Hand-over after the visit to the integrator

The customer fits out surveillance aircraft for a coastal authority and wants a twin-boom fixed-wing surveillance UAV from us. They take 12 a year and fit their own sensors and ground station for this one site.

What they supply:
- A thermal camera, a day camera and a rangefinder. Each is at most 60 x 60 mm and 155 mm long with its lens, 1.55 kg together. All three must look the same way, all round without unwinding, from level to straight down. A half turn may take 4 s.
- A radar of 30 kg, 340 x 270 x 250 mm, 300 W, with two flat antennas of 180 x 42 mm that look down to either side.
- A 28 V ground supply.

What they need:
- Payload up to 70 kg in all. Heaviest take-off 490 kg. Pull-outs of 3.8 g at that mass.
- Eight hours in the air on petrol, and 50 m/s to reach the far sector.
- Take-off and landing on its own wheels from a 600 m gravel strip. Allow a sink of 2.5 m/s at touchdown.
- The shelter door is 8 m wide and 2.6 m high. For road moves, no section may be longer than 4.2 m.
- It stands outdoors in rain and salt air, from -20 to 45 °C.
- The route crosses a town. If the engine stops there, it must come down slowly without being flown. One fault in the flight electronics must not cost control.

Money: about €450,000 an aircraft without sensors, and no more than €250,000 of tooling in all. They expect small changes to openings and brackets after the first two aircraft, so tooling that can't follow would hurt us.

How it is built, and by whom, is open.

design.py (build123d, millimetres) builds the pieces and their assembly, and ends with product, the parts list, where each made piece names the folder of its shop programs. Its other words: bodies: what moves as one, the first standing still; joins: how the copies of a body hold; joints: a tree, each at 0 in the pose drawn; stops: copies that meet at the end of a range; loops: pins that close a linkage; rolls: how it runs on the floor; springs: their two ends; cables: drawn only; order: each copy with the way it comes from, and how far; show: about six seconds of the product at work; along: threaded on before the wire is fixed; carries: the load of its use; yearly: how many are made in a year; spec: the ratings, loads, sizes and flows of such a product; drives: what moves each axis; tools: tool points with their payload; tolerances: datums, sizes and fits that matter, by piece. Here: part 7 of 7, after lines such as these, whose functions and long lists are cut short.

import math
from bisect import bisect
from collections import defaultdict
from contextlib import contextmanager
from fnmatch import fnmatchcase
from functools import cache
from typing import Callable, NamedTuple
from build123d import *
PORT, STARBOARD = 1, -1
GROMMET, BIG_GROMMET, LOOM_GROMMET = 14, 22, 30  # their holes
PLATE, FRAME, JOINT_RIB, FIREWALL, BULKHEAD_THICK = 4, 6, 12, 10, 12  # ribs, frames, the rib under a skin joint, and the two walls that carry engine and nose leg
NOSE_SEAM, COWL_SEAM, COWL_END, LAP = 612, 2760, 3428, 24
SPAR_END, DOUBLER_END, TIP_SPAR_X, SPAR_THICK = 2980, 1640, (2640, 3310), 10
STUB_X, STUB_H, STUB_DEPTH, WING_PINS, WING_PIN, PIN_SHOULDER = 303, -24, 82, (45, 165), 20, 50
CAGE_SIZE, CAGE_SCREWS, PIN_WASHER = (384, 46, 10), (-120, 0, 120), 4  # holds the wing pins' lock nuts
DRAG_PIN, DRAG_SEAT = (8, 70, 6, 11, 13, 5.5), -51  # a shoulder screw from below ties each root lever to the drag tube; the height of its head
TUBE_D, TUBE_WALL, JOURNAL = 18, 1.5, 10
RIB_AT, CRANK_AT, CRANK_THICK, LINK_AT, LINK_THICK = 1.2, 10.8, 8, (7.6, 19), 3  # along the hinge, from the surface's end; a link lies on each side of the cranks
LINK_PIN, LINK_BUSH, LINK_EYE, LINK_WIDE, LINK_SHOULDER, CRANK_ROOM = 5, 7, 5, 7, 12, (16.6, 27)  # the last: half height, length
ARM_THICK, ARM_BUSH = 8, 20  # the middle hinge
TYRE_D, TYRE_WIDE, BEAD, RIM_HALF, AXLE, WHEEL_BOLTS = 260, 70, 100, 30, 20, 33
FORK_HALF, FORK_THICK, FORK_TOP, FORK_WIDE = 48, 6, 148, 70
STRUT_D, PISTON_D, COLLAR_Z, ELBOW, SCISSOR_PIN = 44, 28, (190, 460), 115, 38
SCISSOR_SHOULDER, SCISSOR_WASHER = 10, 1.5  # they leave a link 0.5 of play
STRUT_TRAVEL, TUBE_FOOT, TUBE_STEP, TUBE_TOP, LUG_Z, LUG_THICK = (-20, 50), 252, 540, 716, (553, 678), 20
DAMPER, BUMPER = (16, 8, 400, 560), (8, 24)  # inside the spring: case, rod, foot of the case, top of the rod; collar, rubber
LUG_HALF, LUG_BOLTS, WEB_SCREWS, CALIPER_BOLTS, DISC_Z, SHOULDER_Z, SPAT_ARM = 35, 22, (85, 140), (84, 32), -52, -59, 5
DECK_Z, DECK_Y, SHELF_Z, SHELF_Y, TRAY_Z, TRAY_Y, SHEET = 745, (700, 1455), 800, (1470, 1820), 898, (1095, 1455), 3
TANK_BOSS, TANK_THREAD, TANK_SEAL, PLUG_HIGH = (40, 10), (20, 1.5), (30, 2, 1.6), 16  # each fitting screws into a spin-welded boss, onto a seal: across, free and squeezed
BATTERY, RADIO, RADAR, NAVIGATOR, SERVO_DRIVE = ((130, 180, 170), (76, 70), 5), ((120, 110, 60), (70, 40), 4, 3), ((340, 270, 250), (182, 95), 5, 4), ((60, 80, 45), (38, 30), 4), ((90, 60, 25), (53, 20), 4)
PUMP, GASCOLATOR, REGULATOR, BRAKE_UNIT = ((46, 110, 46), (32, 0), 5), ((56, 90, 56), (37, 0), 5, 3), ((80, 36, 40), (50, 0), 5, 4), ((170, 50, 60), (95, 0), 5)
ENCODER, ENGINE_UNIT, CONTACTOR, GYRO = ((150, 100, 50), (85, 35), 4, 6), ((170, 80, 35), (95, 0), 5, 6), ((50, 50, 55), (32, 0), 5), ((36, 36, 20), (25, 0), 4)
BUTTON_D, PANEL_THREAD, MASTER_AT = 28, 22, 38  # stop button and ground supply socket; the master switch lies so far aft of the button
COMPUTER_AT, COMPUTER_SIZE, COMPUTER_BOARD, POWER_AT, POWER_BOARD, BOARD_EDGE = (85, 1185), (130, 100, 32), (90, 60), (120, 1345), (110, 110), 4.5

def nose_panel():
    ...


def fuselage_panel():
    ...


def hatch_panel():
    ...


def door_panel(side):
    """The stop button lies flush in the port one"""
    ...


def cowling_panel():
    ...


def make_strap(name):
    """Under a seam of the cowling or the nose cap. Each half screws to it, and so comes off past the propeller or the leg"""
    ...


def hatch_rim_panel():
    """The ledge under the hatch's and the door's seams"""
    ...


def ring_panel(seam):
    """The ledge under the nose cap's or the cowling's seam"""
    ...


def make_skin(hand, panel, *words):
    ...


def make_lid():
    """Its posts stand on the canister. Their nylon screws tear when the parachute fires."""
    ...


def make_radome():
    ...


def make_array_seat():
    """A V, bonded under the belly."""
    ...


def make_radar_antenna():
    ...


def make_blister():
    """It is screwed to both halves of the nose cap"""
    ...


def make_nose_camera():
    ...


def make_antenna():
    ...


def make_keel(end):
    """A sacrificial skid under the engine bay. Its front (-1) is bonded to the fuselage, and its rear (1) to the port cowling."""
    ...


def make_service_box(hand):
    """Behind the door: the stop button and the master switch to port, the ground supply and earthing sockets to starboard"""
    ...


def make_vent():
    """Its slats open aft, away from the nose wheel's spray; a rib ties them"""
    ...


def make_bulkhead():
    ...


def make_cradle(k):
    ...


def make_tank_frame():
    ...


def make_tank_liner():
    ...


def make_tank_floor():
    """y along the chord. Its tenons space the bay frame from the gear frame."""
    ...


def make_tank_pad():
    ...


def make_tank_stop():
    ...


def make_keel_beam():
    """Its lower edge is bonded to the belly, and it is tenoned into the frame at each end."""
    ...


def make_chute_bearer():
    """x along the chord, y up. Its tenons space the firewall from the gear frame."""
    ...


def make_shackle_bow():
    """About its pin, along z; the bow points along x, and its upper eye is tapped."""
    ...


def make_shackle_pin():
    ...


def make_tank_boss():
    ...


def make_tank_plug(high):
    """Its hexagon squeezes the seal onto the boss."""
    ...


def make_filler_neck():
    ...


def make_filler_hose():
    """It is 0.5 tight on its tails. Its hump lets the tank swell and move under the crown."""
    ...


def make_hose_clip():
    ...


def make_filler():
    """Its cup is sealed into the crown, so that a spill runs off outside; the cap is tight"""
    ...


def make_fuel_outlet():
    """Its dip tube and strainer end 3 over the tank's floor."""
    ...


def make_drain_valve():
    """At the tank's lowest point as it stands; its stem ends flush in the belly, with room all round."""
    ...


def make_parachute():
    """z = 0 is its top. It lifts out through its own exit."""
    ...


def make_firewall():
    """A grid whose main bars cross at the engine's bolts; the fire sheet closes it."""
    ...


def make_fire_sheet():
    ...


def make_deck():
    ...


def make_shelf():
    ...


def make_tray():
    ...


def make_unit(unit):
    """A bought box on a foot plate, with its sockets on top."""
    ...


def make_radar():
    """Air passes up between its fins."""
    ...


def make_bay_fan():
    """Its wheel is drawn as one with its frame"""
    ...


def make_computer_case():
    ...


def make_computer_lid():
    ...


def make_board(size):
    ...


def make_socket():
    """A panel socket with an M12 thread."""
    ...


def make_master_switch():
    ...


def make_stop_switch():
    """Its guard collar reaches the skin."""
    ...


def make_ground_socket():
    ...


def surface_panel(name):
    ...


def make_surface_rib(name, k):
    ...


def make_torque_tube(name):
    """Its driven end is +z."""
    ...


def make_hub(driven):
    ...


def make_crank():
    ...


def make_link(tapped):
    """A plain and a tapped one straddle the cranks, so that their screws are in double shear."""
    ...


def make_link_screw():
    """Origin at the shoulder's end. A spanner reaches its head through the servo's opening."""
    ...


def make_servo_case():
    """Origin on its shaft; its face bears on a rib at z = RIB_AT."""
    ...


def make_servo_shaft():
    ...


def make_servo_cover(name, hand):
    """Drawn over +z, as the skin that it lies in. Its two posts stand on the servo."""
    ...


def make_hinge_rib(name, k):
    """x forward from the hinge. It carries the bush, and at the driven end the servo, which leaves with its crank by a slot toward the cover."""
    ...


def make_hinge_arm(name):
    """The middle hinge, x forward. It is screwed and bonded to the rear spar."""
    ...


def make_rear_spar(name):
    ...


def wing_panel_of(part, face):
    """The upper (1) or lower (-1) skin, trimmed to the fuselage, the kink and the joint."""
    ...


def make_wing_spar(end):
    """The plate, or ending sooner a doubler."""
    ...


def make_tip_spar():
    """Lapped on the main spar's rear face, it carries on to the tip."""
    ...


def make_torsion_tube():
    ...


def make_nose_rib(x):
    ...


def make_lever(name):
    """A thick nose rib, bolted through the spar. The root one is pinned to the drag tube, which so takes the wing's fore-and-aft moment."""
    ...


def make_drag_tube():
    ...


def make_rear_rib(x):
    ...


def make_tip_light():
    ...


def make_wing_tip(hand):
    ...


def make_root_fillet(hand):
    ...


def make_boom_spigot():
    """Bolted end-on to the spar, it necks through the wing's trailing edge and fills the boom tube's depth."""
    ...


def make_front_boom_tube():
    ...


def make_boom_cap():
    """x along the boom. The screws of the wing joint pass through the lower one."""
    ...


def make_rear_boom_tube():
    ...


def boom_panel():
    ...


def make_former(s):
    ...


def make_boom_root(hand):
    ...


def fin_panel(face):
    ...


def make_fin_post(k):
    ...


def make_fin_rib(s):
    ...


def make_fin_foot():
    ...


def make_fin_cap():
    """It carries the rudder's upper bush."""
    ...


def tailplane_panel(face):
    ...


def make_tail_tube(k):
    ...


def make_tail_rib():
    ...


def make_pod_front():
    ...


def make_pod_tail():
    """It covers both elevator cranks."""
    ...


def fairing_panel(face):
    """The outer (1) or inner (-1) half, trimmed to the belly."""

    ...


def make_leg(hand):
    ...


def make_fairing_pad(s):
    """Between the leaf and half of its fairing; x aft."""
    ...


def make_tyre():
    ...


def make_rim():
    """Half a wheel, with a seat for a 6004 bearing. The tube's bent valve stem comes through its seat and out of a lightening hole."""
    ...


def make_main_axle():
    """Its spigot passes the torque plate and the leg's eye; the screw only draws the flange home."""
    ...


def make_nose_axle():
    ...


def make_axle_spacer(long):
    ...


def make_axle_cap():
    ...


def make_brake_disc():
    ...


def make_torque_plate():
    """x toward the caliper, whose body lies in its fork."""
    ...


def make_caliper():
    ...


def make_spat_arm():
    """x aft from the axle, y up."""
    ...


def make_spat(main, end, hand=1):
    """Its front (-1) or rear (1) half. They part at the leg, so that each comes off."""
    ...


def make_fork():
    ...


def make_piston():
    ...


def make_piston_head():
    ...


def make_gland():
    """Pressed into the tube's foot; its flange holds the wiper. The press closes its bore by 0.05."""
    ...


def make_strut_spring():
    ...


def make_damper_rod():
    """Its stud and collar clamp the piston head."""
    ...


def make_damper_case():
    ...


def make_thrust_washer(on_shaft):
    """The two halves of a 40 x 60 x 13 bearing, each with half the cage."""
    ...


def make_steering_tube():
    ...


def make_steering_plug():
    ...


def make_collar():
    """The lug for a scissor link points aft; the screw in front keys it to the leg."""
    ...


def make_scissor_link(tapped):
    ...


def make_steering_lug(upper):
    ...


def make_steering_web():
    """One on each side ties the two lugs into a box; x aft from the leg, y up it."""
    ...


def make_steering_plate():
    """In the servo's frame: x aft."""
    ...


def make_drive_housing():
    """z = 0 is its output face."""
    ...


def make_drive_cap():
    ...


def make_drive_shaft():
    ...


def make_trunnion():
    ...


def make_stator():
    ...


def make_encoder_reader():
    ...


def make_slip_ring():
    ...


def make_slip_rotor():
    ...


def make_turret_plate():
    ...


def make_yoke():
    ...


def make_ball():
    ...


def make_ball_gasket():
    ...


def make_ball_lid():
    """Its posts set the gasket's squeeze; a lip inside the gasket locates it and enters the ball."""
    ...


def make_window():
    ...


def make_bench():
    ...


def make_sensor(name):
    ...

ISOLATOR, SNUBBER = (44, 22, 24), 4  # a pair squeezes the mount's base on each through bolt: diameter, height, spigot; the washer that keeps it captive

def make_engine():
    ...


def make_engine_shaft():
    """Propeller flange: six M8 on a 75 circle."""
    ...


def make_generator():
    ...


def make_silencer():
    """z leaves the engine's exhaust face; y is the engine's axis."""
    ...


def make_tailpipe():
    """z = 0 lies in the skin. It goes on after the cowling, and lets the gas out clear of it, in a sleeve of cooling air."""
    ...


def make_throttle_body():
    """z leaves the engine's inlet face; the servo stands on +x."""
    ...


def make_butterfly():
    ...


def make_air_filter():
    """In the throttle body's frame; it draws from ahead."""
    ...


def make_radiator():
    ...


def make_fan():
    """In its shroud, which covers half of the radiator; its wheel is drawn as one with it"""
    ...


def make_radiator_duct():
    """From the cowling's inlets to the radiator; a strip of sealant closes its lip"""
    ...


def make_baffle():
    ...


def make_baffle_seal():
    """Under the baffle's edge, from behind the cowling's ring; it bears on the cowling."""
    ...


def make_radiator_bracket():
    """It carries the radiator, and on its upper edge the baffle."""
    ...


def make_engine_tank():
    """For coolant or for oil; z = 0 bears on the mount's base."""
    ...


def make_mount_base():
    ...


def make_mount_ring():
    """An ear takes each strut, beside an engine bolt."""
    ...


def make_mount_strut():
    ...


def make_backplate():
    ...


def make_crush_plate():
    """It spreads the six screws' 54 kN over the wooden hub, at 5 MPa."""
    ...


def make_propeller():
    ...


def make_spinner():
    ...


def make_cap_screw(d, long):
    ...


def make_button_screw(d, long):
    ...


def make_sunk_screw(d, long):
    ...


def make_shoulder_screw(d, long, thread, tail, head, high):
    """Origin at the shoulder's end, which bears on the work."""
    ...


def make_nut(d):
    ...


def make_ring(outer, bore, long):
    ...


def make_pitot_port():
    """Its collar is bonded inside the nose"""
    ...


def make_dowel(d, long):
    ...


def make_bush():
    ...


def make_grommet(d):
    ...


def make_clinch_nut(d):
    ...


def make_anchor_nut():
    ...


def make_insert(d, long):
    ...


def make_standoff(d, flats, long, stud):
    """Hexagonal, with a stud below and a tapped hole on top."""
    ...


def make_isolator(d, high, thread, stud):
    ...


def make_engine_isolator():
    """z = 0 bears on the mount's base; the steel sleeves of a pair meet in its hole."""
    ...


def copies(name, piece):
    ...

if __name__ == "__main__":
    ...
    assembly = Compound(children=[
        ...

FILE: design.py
        *copies("Keel beam", make_keel_beam()),  # Keel beam
        *copies("Tank frame", make_tank_frame()),  # Tank frame
        *copies("Tank floor", make_tank_floor()),  # Tank floor
        *copies("Tank pad", make_tank_pad()),  # Tank pad
        *copies("Tank stop", make_tank_stop()),  # Tank stop
        *copies("Chute bearer", make_chute_bearer()),  # Chute bearer
        *copies("Radiator bracket", make_radiator_bracket()),  # Radiator bracket
        *copies("Radiator duct", make_radiator_duct()),  # Radiator duct
        *copies("Baffle", make_baffle()),  # Baffle
        *copies("Baffle seal", make_baffle_seal()),  # Baffle seal
        *copies("Firewall", make_firewall()),  # Firewall
        *copies("Fire sheet", make_fire_sheet()),  # Fire sheet
        *copies("Bulkhead", make_bulkhead()),  # Bulkhead
        *copies("Lower steering lug", make_steering_lug(False)),  # Lower steering lug
        *copies("Upper steering lug", make_steering_lug(True)),  # Upper steering lug
        *copies("Steering web", make_steering_web()),  # Steering web
        *copies("Piston", make_piston()),  # Piston
        *copies("Collar", make_collar()),  # Collar
        *copies("Steering tube", make_steering_tube()),  # Steering tube
        *copies("Gland", make_gland()),  # Gland
        *copies("Piston head", make_piston_head()),  # Piston head
        *copies("Upper scissor link", make_scissor_link(False)),  # Upper scissor link
        *copies("Lower scissor link", make_scissor_link(True)),  # Lower scissor link
        *copies("Fork", make_fork()),  # Fork
        *copies("Strut spring", make_strut_spring()),  # Strut spring
        *copies("Steering plug", make_steering_plug()),  # Steering plug
        *copies("Steering plate", make_steering_plate()),  # Steering plate
        *copies("Cradle at 820", make_cradle(0)),  # Cradle at 820
        *copies("Cradle at 1085", make_cradle(1)),  # Cradle at 1085
        *copies("Cradle at 1390", make_cradle(2)),  # Cradle at 1390
        *copies("Cradle at 1490", make_cradle(3)),  # Cradle at 1490
        *copies("Cradle at 1790", make_cradle(4)),  # Cradle at 1790
        *copies("Deck", make_deck()),  # Deck
        *copies("Shelf", make_shelf()),  # Shelf
        *copies("Fuselage starboard", make_skin(STARBOARD, fuselage_panel)),  # Fuselage starboard
        *copies("Nose ring starboard", make_skin(STARBOARD, ring_panel, NOSE_SEAM)),  # Nose ring starboard
        *copies("Hatch rim starboard", make_skin(STARBOARD, hatch_rim_panel)),  # Hatch rim starboard
        *copies("Cowl ring starboard", make_skin(STARBOARD, ring_panel, COWL_SEAM)),  # Cowl ring starboard
        *copies("Service box starboard", make_service_box(STARBOARD)),  # Service box starboard
        *copies("Drag tube", make_drag_tube()),  # Drag tube
        *copies("Parachute lid", make_lid()),  # Parachute lid
        *copies("Radome", make_radome()),  # Radome
        *copies("Array seat", make_array_seat()),  # Array seat
        *copies("Bay vent", make_vent()),  # Bay vent
        *copies("Front keel", make_keel(-1)),  # Front keel
        *copies("Nose cap port", make_skin(PORT, nose_panel)),  # Nose cap port
        *copies("Nose cap starboard", make_skin(STARBOARD, nose_panel)),  # Nose cap starboard
        *copies("Camera blister", make_blister()),  # Camera blister
        *copies("Rim half", make_rim()),  # Rim half
        *copies("Bearing spacer", make_axle_spacer(2 * RIM_HALF - 24)),  # Bearing spacer
        *copies("Nose axle", make_nose_axle()),  # Nose axle
        *copies("Fork spacer", make_axle_spacer(FORK_HALF - RIM_HALF)),  # Fork spacer
        *copies("Nose spat front", make_spat(False, -1)),  # Nose spat front
        *copies("Nose spat rear", make_spat(False, 1)),  # Nose spat rear
        *copies("Main leg port", make_leg(PORT)),  # Main leg port
        *copies("Main leg starboard", make_leg(STARBOARD)),  # Main leg starboard
        *copies("Fairing pad at 90", make_fairing_pad(90)),  # Fairing pad at 90
        *copies("Fairing pad at 640", make_fairing_pad(640)),  # Fairing pad at 640
        *copies("Leg fairing outer port", make_skin(PORT, fairing_panel, 1)),  # Leg fairing outer port
        *copies("Leg fairing inner port", make_skin(STARBOARD, fairing_panel, -1)),  # Leg fairing inner port
        *copies("Torque plate", make_torque_plate()),  # Torque plate
        *copies("Main axle", make_main_axle()),  # Main axle
        *copies("Brake disc", make_brake_disc()),  # Brake disc
        *copies("Axle cap", make_axle_cap()),  # Axle cap
        *copies("Spat arm", make_spat_arm()),  # Spat arm
        *copies("Spat front port", make_spat(True, -1, PORT)),  # Spat front port
        *copies("Spat rear port", make_spat(True, 1, PORT)),  # Spat rear port
        *copies("Leg fairing outer starboard", make_skin(STARBOARD, fairing_panel, 1)),  # Leg fairing outer starboard
        *copies("Leg fairing inner starboard", make_skin(PORT, fairing_panel, -1)),  # Leg fairing inner starboard
        *copies("Spat front starboard", make_spat(True, -1, STARBOARD)),  # Spat front starboard
        *copies("Spat rear starboard", make_spat(True, 1, STARBOARD)),  # Spat rear starboard
        *copies("Mount base", make_mount_base()),  # Mount base
        *copies("Mount strut", make_mount_strut()),  # Mount strut
        *copies("Mount ring", make_mount_ring()),  # Mount ring
        *copies("Backplate", make_backplate()),  # Backplate
        *copies("Crush plate", make_crush_plate()),  # Crush plate
        *copies("Spinner", make_spinner()),  # Spinner
        *copies("Cowling port", make_skin(PORT, cowling_panel)),  # Cowling port
        *copies("Rear keel", make_keel(1)),  # Rear keel
        *copies("Belly strap", make_strap("Belly strap")),  # Belly strap
        *copies("Crown strap", make_strap("Crown strap")),  # Crown strap
        *copies("Nose strap", make_strap("Nose strap")),  # Nose strap
        *copies("Cowling starboard", make_skin(STARBOARD, cowling_panel)),  # Cowling starboard
        *copies("Wing spar", make_wing_spar(SPAR_END)),  # Wing spar
        *copies("Spar doubler", make_wing_spar(DOUBLER_END)),  # Spar doubler
        *copies("Boom spigot", make_boom_spigot()),  # Boom spigot
        *copies("Tip spar", make_tip_spar()),  # Tip spar
        *copies("Root lever", make_lever("Root lever")),  # Root lever
        *copies("Outer lever", make_lever("Outer lever")),  # Outer lever
        *copies("Nose rib at 570", make_nose_rib(570)),  # Nose rib at 570
        *copies("Nose rib at 830", make_nose_rib(830)),  # Nose rib at 830
        *copies("Nose rib at 1230", make_nose_rib(1230)),  # Nose rib at 1230
        *copies("Nose rib at 1540", make_nose_rib(1540)),  # Nose rib at 1540
        *copies("Nose rib at 1850", make_nose_rib(1850)),  # Nose rib at 1850
        *copies("Nose rib at 2160", make_nose_rib(2160)),  # Nose rib at 2160
        *copies("Nose rib at 2500", make_nose_rib(2500)),  # Nose rib at 2500
        *copies("Nose rib at 2850", make_nose_rib(2850)),  # Nose rib at 2850
        *copies("Rear rib at 600", make_rear_rib(600)),  # Rear rib at 600
        *copies("Rear rib at 860", make_rear_rib(860)),  # Rear rib at 860
        *copies("Rear rib at 1540", make_rear_rib(1540)),  # Rear rib at 1540
        *copies("Rear rib at 1850", make_rear_rib(1850)),  # Rear rib at 1850
        *copies("Rear rib at 2160", make_rear_rib(2160)),  # Rear rib at 2160
        *copies("Rear rib at 2500", make_rear_rib(2500)),  # Rear rib at 2500
        *copies("Rear rib at 2850", make_rear_rib(2850)),  # Rear rib at 2850
        *copies("Rear rib at 3180", make_rear_rib(3180)),  # Rear rib at 3180
        *copies("Torsion tube", make_torsion_tube()),  # Torsion tube
        *copies("Inner flap tube", make_torque_tube("inner flap")),  # Inner flap tube
        *copies("Inner flap first rib", make_surface_rib("inner flap", 0)),  # Inner flap first rib
        *copies("Inner flap second rib", make_surface_rib("inner flap", 1)),  # Inner flap second rib
        *copies("Inner flap third rib", make_surface_rib("inner flap", 2)),  # Inner flap third rib
        *copies("Inner flap last rib", make_surface_rib("inner flap", 3)),  # Inner flap last rib
        *copies("Drive hub", make_hub(True)),  # Drive hub
        *copies("Idler hub", make_hub(False)),  # Idler hub
        *copies("Inner flap skin A", make_skin(1, surface_panel, "inner flap")),  # Inner flap skin A
        *copies("Inner flap skin B", make_skin(-1, surface_panel, "inner flap")),  # Inner flap skin B
        *copies("Inner flap servo rib", make_hinge_rib("inner flap", 0)),  # Inner flap servo rib
        *copies("Crank", make_crank()),  # Crank
        *copies("Inner flap hinge rib", make_hinge_rib("inner flap", 1)),  # Inner flap hinge rib
        *copies("Link", make_link(False)),  # Link
        *copies("Tapped link", make_link(True)),  # Tapped link
        *copies("Inner flap hinge arm", make_hinge_arm("inner flap")),  # Inner flap hinge arm
        *copies("Outer flap hinge arm", make_hinge_arm("outer flap")),  # Outer flap hinge arm
        *copies("Aileron hinge arm", make_hinge_arm("aileron")),  # Aileron hinge arm
        *copies("Elevator hinge arm", make_hinge_arm("elevator")),  # Elevator hinge arm
        *copies("Rudder hinge arm", make_hinge_arm("rudder")),  # Rudder hinge arm
        *copies("Inner flap spar", make_rear_spar("inner flap")),  # Inner flap spar
        *copies("Outer flap tube", make_torque_tube("outer flap")),  # Outer flap tube
        *copies("Outer flap first rib", make_surface_rib("outer flap", 0)),  # Outer flap first rib
        *copies("Outer flap second rib", make_surface_rib("outer flap", 1)),  # Outer flap second rib
        *copies("Outer flap third rib", make_surface_rib("outer flap", 2)),  # Outer flap third rib
        *copies("Outer flap last rib", make_surface_rib("outer flap", 3)),  # Outer flap last rib
        *copies("Outer flap skin A", make_skin(1, surface_panel, "outer flap")),  # Outer flap skin A
        *copies("Outer flap skin B", make_skin(-1, surface_panel, "outer flap")),  # Outer flap skin B
        *copies("Outer flap servo rib", make_hinge_rib("outer flap", 0)),  # Outer flap servo rib
        *copies("Outer flap hinge rib", make_hinge_rib("outer flap", 1)),  # Outer flap hinge rib
        *copies("Outer flap spar", make_rear_spar("outer flap")),  # Outer flap spar
        *copies("Aileron tube", make_torque_tube("aileron")),  # Aileron tube
        *copies("Aileron first rib", make_surface_rib("aileron", 0)),  # Aileron first rib
        *copies("Aileron second rib", make_surface_rib("aileron", 1)),  # Aileron second rib
        *copies("Aileron third rib", make_surface_rib("aileron", 2)),  # Aileron third rib
        *copies("Aileron last rib", make_surface_rib("aileron", 3)),  # Aileron last rib
        *copies("Aileron skin A", make_skin(1, surface_panel, "aileron")),  # Aileron skin A
        *copies("Aileron skin B", make_skin(-1, surface_panel, "aileron")),  # Aileron skin B
        *copies("Aileron hinge rib", make_hinge_rib("aileron", 0)),  # Aileron hinge rib
        *copies("Aileron servo rib", make_hinge_rib("aileron", 1)),  # Aileron servo rib
        *copies("Aileron spar", make_rear_spar("aileron")),  # Aileron spar
        *copies("Inner wing skin lower port", make_skin(STARBOARD, wing_panel_of, "Inner", -1)),  # Inner wing skin lower port
        *copies("Middle wing skin lower port", make_skin(STARBOARD, wing_panel_of, "Middle", -1)),  # Middle wing skin lower port
        *copies("Outer wing skin lower port", make_skin(STARBOARD, wing_panel_of, "Outer", -1)),  # Outer wing skin lower port
        *copies("Inner wing skin upper port", make_skin(PORT, wing_panel_of, "Inner", 1)),  # Inner wing skin upper port
        *copies("Middle wing skin upper port", make_skin(PORT, wing_panel_of, "Middle", 1)),  # Middle wing skin upper port
        *copies("Outer wing skin upper port", make_skin(PORT, wing_panel_of, "Outer", 1)),  # Outer wing skin upper port
        *copies("Boom root port", make_boom_root(PORT)),  # Boom root port
        *copies("Root fillet port", make_root_fillet(PORT)),  # Root fillet port
        *copies("Wing tip port", make_wing_tip(PORT)),  # Wing tip port
        *copies("Inner flap cover port", make_servo_cover("inner flap", STARBOARD)),  # Inner flap cover port
        *copies("Outer flap cover port", make_servo_cover("outer flap", STARBOARD)),  # Outer flap cover port
        *copies("Aileron cover port", make_servo_cover("aileron", STARBOARD)),  # Aileron cover port
        *copies("Inner wing skin lower starboard", make_skin(PORT, wing_panel_of, "Inner", -1)),  # Inner wing skin lower starboard
        *copies("Middle wing skin lower starboard", make_skin(PORT, wing_panel_of, "Middle", -1)),  # Middle wing skin lower starboard
        *copies("Outer wing skin lower starboard", make_skin(PORT, wing_panel_of, "Outer", -1)),  # Outer wing skin lower starboard
        *copies("Inner wing skin upper starboard", make_skin(STARBOARD, wing_panel_of, "Inner", 1)),  # Inner wing skin upper starboard
        *copies("Middle wing skin upper starboard", make_skin(STARBOARD, wing_panel_of, "Middle", 1)),  # Middle wing skin upper starboard
        *copies("Outer wing skin upper starboard", make_skin(STARBOARD, wing_panel_of, "Outer", 1)),  # Outer wing skin upper starboard
        *copies("Boom root starboard", make_boom_root(STARBOARD)),  # Boom root starboard
        *copies("Root fillet starboard", make_root_fillet(STARBOARD)),  # Root fillet starboard
        *copies("Wing tip starboard", make_wing_tip(STARBOARD)),  # Wing tip starboard
        *copies("Inner flap cover starboard", make_servo_cover("inner flap", PORT)),  # Inner flap cover starboard
        *copies("Outer flap cover starboard", make_servo_cover("outer flap", PORT)),  # Outer flap cover starboard
        *copies("Aileron cover starboard", make_servo_cover("aileron", PORT)),  # Aileron cover starboard
        *copies("Front tail tube", make_tail_tube(0)),  # Front tail tube
        *copies("Rear tail tube", make_tail_tube(1)),  # Rear tail tube
        *copies("Elevator tube", make_torque_tube("elevator")),  # Elevator tube
        *copies("Elevator first rib", make_surface_rib("elevator", 0)),  # Elevator first rib
        *copies("Elevator second rib", make_surface_rib("elevator", 1)),  # Elevator second rib
        *copies("Elevator last rib", make_surface_rib("elevator", 3)),  # Elevator last rib
        *copies("Elevator skin A", make_skin(1, surface_panel, "elevator")),  # Elevator skin A
        *copies("Elevator skin B", make_skin(-1, surface_panel, "elevator")),  # Elevator skin B
        *copies("Elevator servo rib", make_hinge_rib("elevator", 0)),  # Elevator servo rib
        *copies("Elevator hinge rib", make_hinge_rib("elevator", 1)),  # Elevator hinge rib
        *copies("Elevator spar", make_rear_spar("elevator")),  # Elevator spar
        *copies("Tail rib", make_tail_rib()),  # Tail rib
        *copies("Tailplane skin lower", make_skin(1, tailplane_panel, -1)),  # Tailplane skin lower
        *copies("Tailplane skin upper", make_skin(1, tailplane_panel, 1)),  # Tailplane skin upper
        *copies("Pod front", make_pod_front()),  # Pod front
        *copies("Pod tail", make_pod_tail()),  # Pod tail
        *copies("Elevator cover port", make_servo_cover("elevator", STARBOARD)),  # Elevator cover port
        *copies("Rear boom tube", make_rear_boom_tube()),  # Rear boom tube
        *copies("Front fin post", make_fin_post(0)),  # Front fin post
        *copies("Rear fin post", make_fin_post(1)),  # Rear fin post
        *copies("Former at 1850", make_former(1850)),  # Former at 1850
        *copies("Front boom tube", make_front_boom_tube()),  # Front boom tube
        *copies("Boom cap", make_boom_cap()),  # Boom cap
        *copies("Former at 1150", make_former(1150)),  # Former at 1150
        *copies("Former at 460", make_former(460)),  # Former at 460
        *copies("Boom skin", make_skin(1, boom_panel)),  # Boom skin
        *copies("Fin skin outer port", make_skin(STARBOARD, fin_panel, -1)),  # Fin skin outer port
        *copies("Rudder tube", make_torque_tube("rudder")),  # Rudder tube
        *copies("Rudder first rib", make_surface_rib("rudder", 0)),  # Rudder first rib
        *copies("Rudder second rib", make_surface_rib("rudder", 1)),  # Rudder second rib
        *copies("Rudder third rib", make_surface_rib("rudder", 2)),  # Rudder third rib
        *copies("Rudder last rib", make_surface_rib("rudder", 3)),  # Rudder last rib
        *copies("Rudder skin A", make_skin(1, surface_panel, "rudder")),  # Rudder skin A
        *copies("Rudder skin B", make_skin(-1, surface_panel, "rudder")),  # Rudder skin B
        *copies("Rudder servo rib", make_hinge_rib("rudder", 0)),  # Rudder servo rib
        *copies("Rudder spar", make_rear_spar("rudder")),  # Rudder spar
        *copies("Fin rib at 60", make_fin_rib(60)),  # Fin rib at 60
        *copies("Fin rib at 360", make_fin_rib(360)),  # Fin rib at 360
        *copies("Fin skin inner port", make_skin(PORT, fin_panel, 1)),  # Fin skin inner port
        *copies("Fin foot", make_fin_foot()),  # Fin foot
        *copies("Fin cap", make_fin_cap()),  # Fin cap
        *copies("Rudder cover port", make_servo_cover("rudder", PORT)),  # Rudder cover port
        *copies("Elevator cover starboard", make_servo_cover("elevator", PORT)),  # Elevator cover starboard
        *copies("Fin skin outer starboard", make_skin(PORT, fin_panel, -1)),  # Fin skin outer starboard
        *copies("Fin skin inner starboard", make_skin(STARBOARD, fin_panel, 1)),  # Fin skin inner starboard
        *copies("Rudder cover starboard", make_servo_cover("rudder", STARBOARD)),  # Rudder cover starboard
        *copies("Drive housing", make_drive_housing()),  # Drive housing
        *copies("Drive shaft", make_drive_shaft()),  # Drive shaft
        *copies("Drive cap", make_drive_cap()),  # Drive cap
        *copies("Turret plate", make_turret_plate()),  # Turret plate
        *copies("Yoke", make_yoke()),  # Yoke
        *copies("Ball", make_ball()),  # Ball
        *copies("Trunnion", make_trunnion()),  # Trunnion
        *copies("Bench", make_bench()),  # Bench
        *copies("Ball lid", make_ball_lid()),  # Ball lid
        *copies("Ball gasket", make_ball_gasket()),  # Ball gasket
        *copies("Tray", make_tray()),  # Tray
        *copies("Computer case", make_computer_case()),  # Computer case
        *copies("Flight computer board", make_board(COMPUTER_BOARD)),  # Flight computer board
        *copies("Computer lid", make_computer_lid()),  # Computer lid
        *copies("Power board", make_board(POWER_BOARD)),  # Power board
        *copies("Hatch port", make_skin(PORT, hatch_panel)),  # Hatch port
        *copies("Hatch starboard", make_skin(STARBOARD, hatch_panel)),  # Hatch starboard
        *copies("Door port", make_skin(PORT, door_panel, PORT)),  # Door port
        *copies("Door starboard", make_skin(STARBOARD, door_panel, STARBOARD)),  # Door starboard
        *copies("Anchor nut", make_anchor_nut()),  # Anchor nut
        *copies("Stop switch", make_stop_switch()),  # Stop switch
        *copies("Master switch", make_master_switch()),  # Master switch
        *copies("Ground socket", make_ground_socket()),  # Ground socket

        *copies("Large panel nut", make_nut(PANEL_THREAD)),  # Large panel nut
        *copies("Panel nut", make_nut(12)),  # Panel nut
        *copies("Cap screw M8x70", make_cap_screw(8, 70)),  # Cap screw M8x70
        *copies("Nut M8", make_nut(8)),  # Nut M8
        *copies("Nut M16", make_nut(16)),  # Nut M16
        *copies("Fuel outlet", make_fuel_outlet()),  # Fuel outlet
        *copies("Tank vent", make_tank_plug(PLUG_HIGH)),  # Tank vent
        *copies("Fuel return", make_tank_plug(PLUG_HIGH)),  # Fuel return
        *copies("Tank boss", make_tank_boss()),  # Tank boss
        *copies("Tank seal", make_ring(TANK_SEAL[0], TANK_THREAD[0] + 0.2, TANK_SEAL[1])),  # Tank seal
        *copies("Filler neck", make_filler_neck()),  # Filler neck
        *copies("Filler hose", make_filler_hose()),  # Filler hose
        *copies("Hose clip", make_hose_clip()),  # Hose clip
        *copies("Drain valve", make_drain_valve()),  # Drain valve
        *copies("Tank liner", make_tank_liner()),  # Tank liner
        *copies("Filler", make_filler()),  # Filler
        *copies("Grommet 22", make_grommet(BIG_GROMMET)),  # Grommet 22
        *copies("Grommet 14", make_grommet(GROMMET)),  # Grommet 14
        *copies("Grommet 30", make_grommet(LOOM_GROMMET)),  # Grommet 30
        *copies("Parachute", make_parachute()),  # Parachute
        *copies("Shackle bow", make_shackle_bow()),  # Shackle bow
        *copies("Shackle pin", make_shackle_pin()),  # Shackle pin
        *copies("Shear screw", make_button_screw(4, 12)),  # Shear screw
        *copies("Cap screw M8x30", make_cap_screw(8, 30)),  # Cap screw M8x30
        *copies("Brake unit", make_unit(BRAKE_UNIT)),  # Brake unit
        *copies("Cap screw M5x12", make_cap_screw(5, 12)),  # Cap screw M5x12
        *copies("Engine isolator", make_engine_isolator()),  # Engine isolator
        *copies("Snubbing washer", make_ring(ISOLATOR[0], 10.5, SNUBBER)),  # Snubbing washer
        *copies("Nut M10", make_nut(10)),  # Nut M10
        *copies("Large washer", make_ring(30, 10.5, 2.5)),  # Large washer
        *copies("Cap screw M5x16", make_cap_screw(5, 16)),  # Cap screw M5x16
        *copies("Cap screw M6x25", make_cap_screw(6, 25)),  # Cap screw M6x25
        *copies("Cap screw M6x35", make_cap_screw(6, 35)),  # Cap screw M6x35
        *copies("Cap screw M8x120", make_cap_screw(8, 120)),  # Cap screw M8x120
        *copies("Cap screw M10x90", make_cap_screw(10, 90)),  # Cap screw M10x90
        *copies("Fuel pump", make_unit(PUMP)),  # Fuel pump
        *copies("Cap screw M5x25", make_cap_screw(5, 25)),  # Cap screw M5x25
        *copies("Nut M5", make_nut(5)),  # Nut M5
        *copies("Gascolator", make_unit(GASCOLATOR)),  # Gascolator
        *copies("Fuel regulator", make_unit(REGULATOR)),  # Fuel regulator
        *copies("Steering bush", make_ring(44, 40.02, LUG_THICK)),  # Steering bush
        *copies("Cap screw M6x16", make_cap_screw(6, 16)),  # Cap screw M6x16
        *copies("Wiper", make_ring(34, PISTON_D, 3)),  # Wiper
        *copies("Damper rod", make_damper_rod()),  # Damper rod
        *copies("Damper bumper", make_ring(17, DAMPER[1], BUMPER[1])),  # Damper bumper
        *copies("Damper case", make_damper_case()),  # Damper case
        *copies("Cap screw M10x40", make_cap_screw(10, 40)),  # Cap screw M10x40
        *copies("Scissor screw", make_shoulder_screw(8, SCISSOR_SHOULDER, 6, 8, 13, 5.5)),  # Scissor screw
        *copies("Scissor washer", make_ring(14, 8.1, SCISSOR_WASHER)),  # Scissor washer
        *copies("Cap screw M6x12", make_cap_screw(6, 12)),  # Cap screw M6x12
        *copies("Thrust bearing inner ring", make_thrust_washer(True)),  # Thrust bearing inner ring
        *copies("Thrust bearing outer ring", make_thrust_washer(False)),  # Thrust bearing outer ring
        *copies("Pin 6x52", make_dowel(6, 52)),  # Pin 6x52
        *copies("Servo spacer", make_ring(12, 6.4, 35)),  # Servo spacer
        *copies("Servo case", make_servo_case()),  # Servo case
        *copies("Servo shaft", make_servo_shaft()),  # Servo shaft
        *copies("Button screw M4x12", make_button_screw(4, 12)),  # Button screw M4x12
        *copies("Cap screw M6x55", make_cap_screw(6, 55)),  # Cap screw M6x55
        *copies("Pin 4x18", make_dowel(4, 18)),  # Pin 4x18
        *copies("Clinch nut M5", make_clinch_nut(5)),  # Clinch nut M5
        *copies("Clinch nut M4", make_clinch_nut(4)),  # Clinch nut M4
        *copies("Radio", make_unit(RADIO)),  # Radio
        *copies("Socket", make_socket()),  # Socket
        *copies("Earthing socket", make_socket()),  # Earthing socket
        *copies("Radar antenna", make_radar_antenna()),  # Radar antenna
        *copies("Antenna", make_antenna()),  # Antenna
        *copies("Nut M6", make_nut(6)),  # Nut M6
        *copies("Nose camera", make_nose_camera()),  # Nose camera
        *copies("Pitot port", make_pitot_port()),  # Pitot port
        *copies("Tyre", make_tyre()),  # Tyre
        *copies("Cap screw M6x70", make_cap_screw(6, 70)),  # Cap screw M6x70
        *copies("Wheel bearing inner ring", make_ring(27, AXLE, 12)),  # Wheel bearing inner ring
        *copies("Wheel bearing outer ring", make_ring(42, 27.5, 12)),  # Wheel bearing outer ring
        *copies("Button screw M10x25", make_button_screw(10, 25)),  # Button screw M10x25
        *copies("Spring pin", make_ring(5, 3, 16)),  # Spring pin
        *copies("Disc spacer", make_ring(12, 6.4, -RIM_HALF - DISC_Z - PLATE)),  # Disc spacer
        *copies("Caliper", make_caliper()),  # Caliper
        *copies("Button screw M10x35", make_button_screw(10, 35)),  # Button screw M10x35
        *copies("Engine case", make_engine()),  # Engine case
        *copies("Engine shaft", make_engine_shaft()),  # Engine shaft
        *copies("Cap screw M10x25", make_cap_screw(10, 25)),  # Cap screw M10x25
        *copies("Generator", make_generator()),  # Generator
        *copies("Cap screw M6x90", make_cap_screw(6, 90)),  # Cap screw M6x90
        *copies("Radiator", make_radiator()),  # Radiator
        *copies("Cooling fan", make_fan()),  # Cooling fan
        *copies("Header tank", make_engine_tank()),  # Header tank
        *copies("Oil tank", make_engine_tank()),  # Oil tank
        *copies("Air filter", make_air_filter()),  # Air filter
        *copies("Tailpipe", make_tailpipe()),  # Tailpipe
        *copies("Engine control unit", make_unit(ENGINE_UNIT)),  # Engine control unit
        *copies("Starter contactor", make_unit(CONTACTOR)),  # Starter contactor
        *copies("Silencer", make_silencer()),  # Silencer
        *copies("Cap screw M8x20", make_cap_screw(8, 20)),  # Cap screw M8x20
        *copies("Throttle body", make_throttle_body()),  # Throttle body
        *copies("Throttle butterfly", make_butterfly()),  # Throttle butterfly
        *copies("Propeller", make_propeller()),  # Propeller
        *copies("Cap screw M8x110", make_cap_screw(8, 110)),  # Cap screw M8x110
        *copies("Cap screw M8x50", make_cap_screw(8, 50)),  # Cap screw M8x50
        *copies("Hinge bush", make_bush()),  # Hinge bush
        *copies("Flap servo case", make_servo_case()),  # Flap servo case
        *copies("Flap servo shaft", make_servo_shaft()),  # Flap servo shaft
        *copies("Pin 4x16", make_dowel(4, 16)),  # Pin 4x16
        *copies("Link screw", make_link_screw()),  # Link screw
        *copies("Crank bush", make_ring(LINK_BUSH, LINK_PIN + 0.01, CRANK_THICK)),  # Crank bush
        *copies("Arm bush", make_ring(ARM_BUSH, TUBE_D + 0.1, ARM_THICK)),  # Arm bush
        *copies("Tip light port", make_tip_light()),  # Tip light port
        *copies("Tip light starboard", make_tip_light()),  # Tip light starboard
        *copies("Wing pin", make_shoulder_screw(WING_PIN, PIN_SHOULDER, 16, 22, 30, 14)),  # Wing pin
        *copies("Drag pin", make_shoulder_screw(*DRAG_PIN)),  # Drag pin
        *copies("Shim washer", make_ring(30, WING_PIN + 0.1, PIN_WASHER)),  # Shim washer
        *copies("Pin 6x40", make_dowel(6, 40)),  # Pin 6x40
        *copies("Turret isolator", make_isolator(15, 15, 4, 10)),  # Turret isolator
        *copies("Turret bearing inner ring", make_ring(45.8, 40, 7)),  # Turret bearing inner ring
        *copies("Turret bearing outer ring", make_ring(52, 46.2, 7)),  # Turret bearing outer ring
        *copies("Motor stator", make_stator()),  # Motor stator
        *copies("Motor rotor", make_ring(61.8, 51, 13)),  # Motor rotor
        *copies("Cap screw M3x16", make_cap_screw(3, 16)),  # Cap screw M3x16
        *copies("Encoder ring", make_ring(50, 40.08, 7.5)),  # Encoder ring
        *copies("Encoder reader", make_encoder_reader()),  # Encoder reader
        *copies("Slip ring stator", make_slip_ring()),  # Slip ring stator
        *copies("Slip ring rotor", make_slip_rotor()),  # Slip ring rotor
        *copies("Cap screw M3x20", make_cap_screw(3, 20)),  # Cap screw M3x20
        *copies("Sunk screw M4x10", make_sunk_screw(4, 10)),  # Sunk screw M4x10
        *copies("Cap screw M4x8", make_cap_screw(4, 8)),  # Cap screw M4x8
        *copies("Cap screw M4x16", make_cap_screw(4, 16)),  # Cap screw M4x16
        *copies("Insert M4", make_insert(4, 8)),  # Insert M4
        *copies("Window", make_window()),  # Window
        *copies("Thermal camera", make_sensor("Thermal camera")),  # Thermal camera
        *copies("Cap screw M4x12", make_cap_screw(4, 12)),  # Cap screw M4x12
        *copies("Day camera", make_sensor("Day camera")),  # Day camera
        *copies("Rangefinder", make_sensor("Rangefinder")),  # Rangefinder
        *copies("Tray post", make_standoff(5, 10, TRAY_Z - DECK_Z - SHEET, 8)),  # Tray post
        *copies("Standoff M3", make_standoff(3, 5.5, 6, 4)),  # Standoff M3
        *copies("Cap screw M3x6", make_cap_screw(3, 6)),  # Cap screw M3x6
        *copies("Cap screw M4x40", make_cap_screw(4, 40)),  # Cap screw M4x40
        *copies("Navigator", make_unit(NAVIGATOR)),  # Navigator
        *copies("Turret amplifier", make_unit(SERVO_DRIVE)),  # Turret amplifier
        *copies("Radar", make_radar()),  # Radar
        *copies("Bay fan", make_bay_fan()),  # Bay fan
        *copies("Battery", make_unit(BATTERY)),  # Battery
        *copies("Battery contactor", make_unit(CONTACTOR)),  # Battery contactor
        *copies("Video encoder", make_unit(ENCODER)),  # Video encoder
        *copies("Gyro", make_unit(GYRO)),  # Gyro
    ])
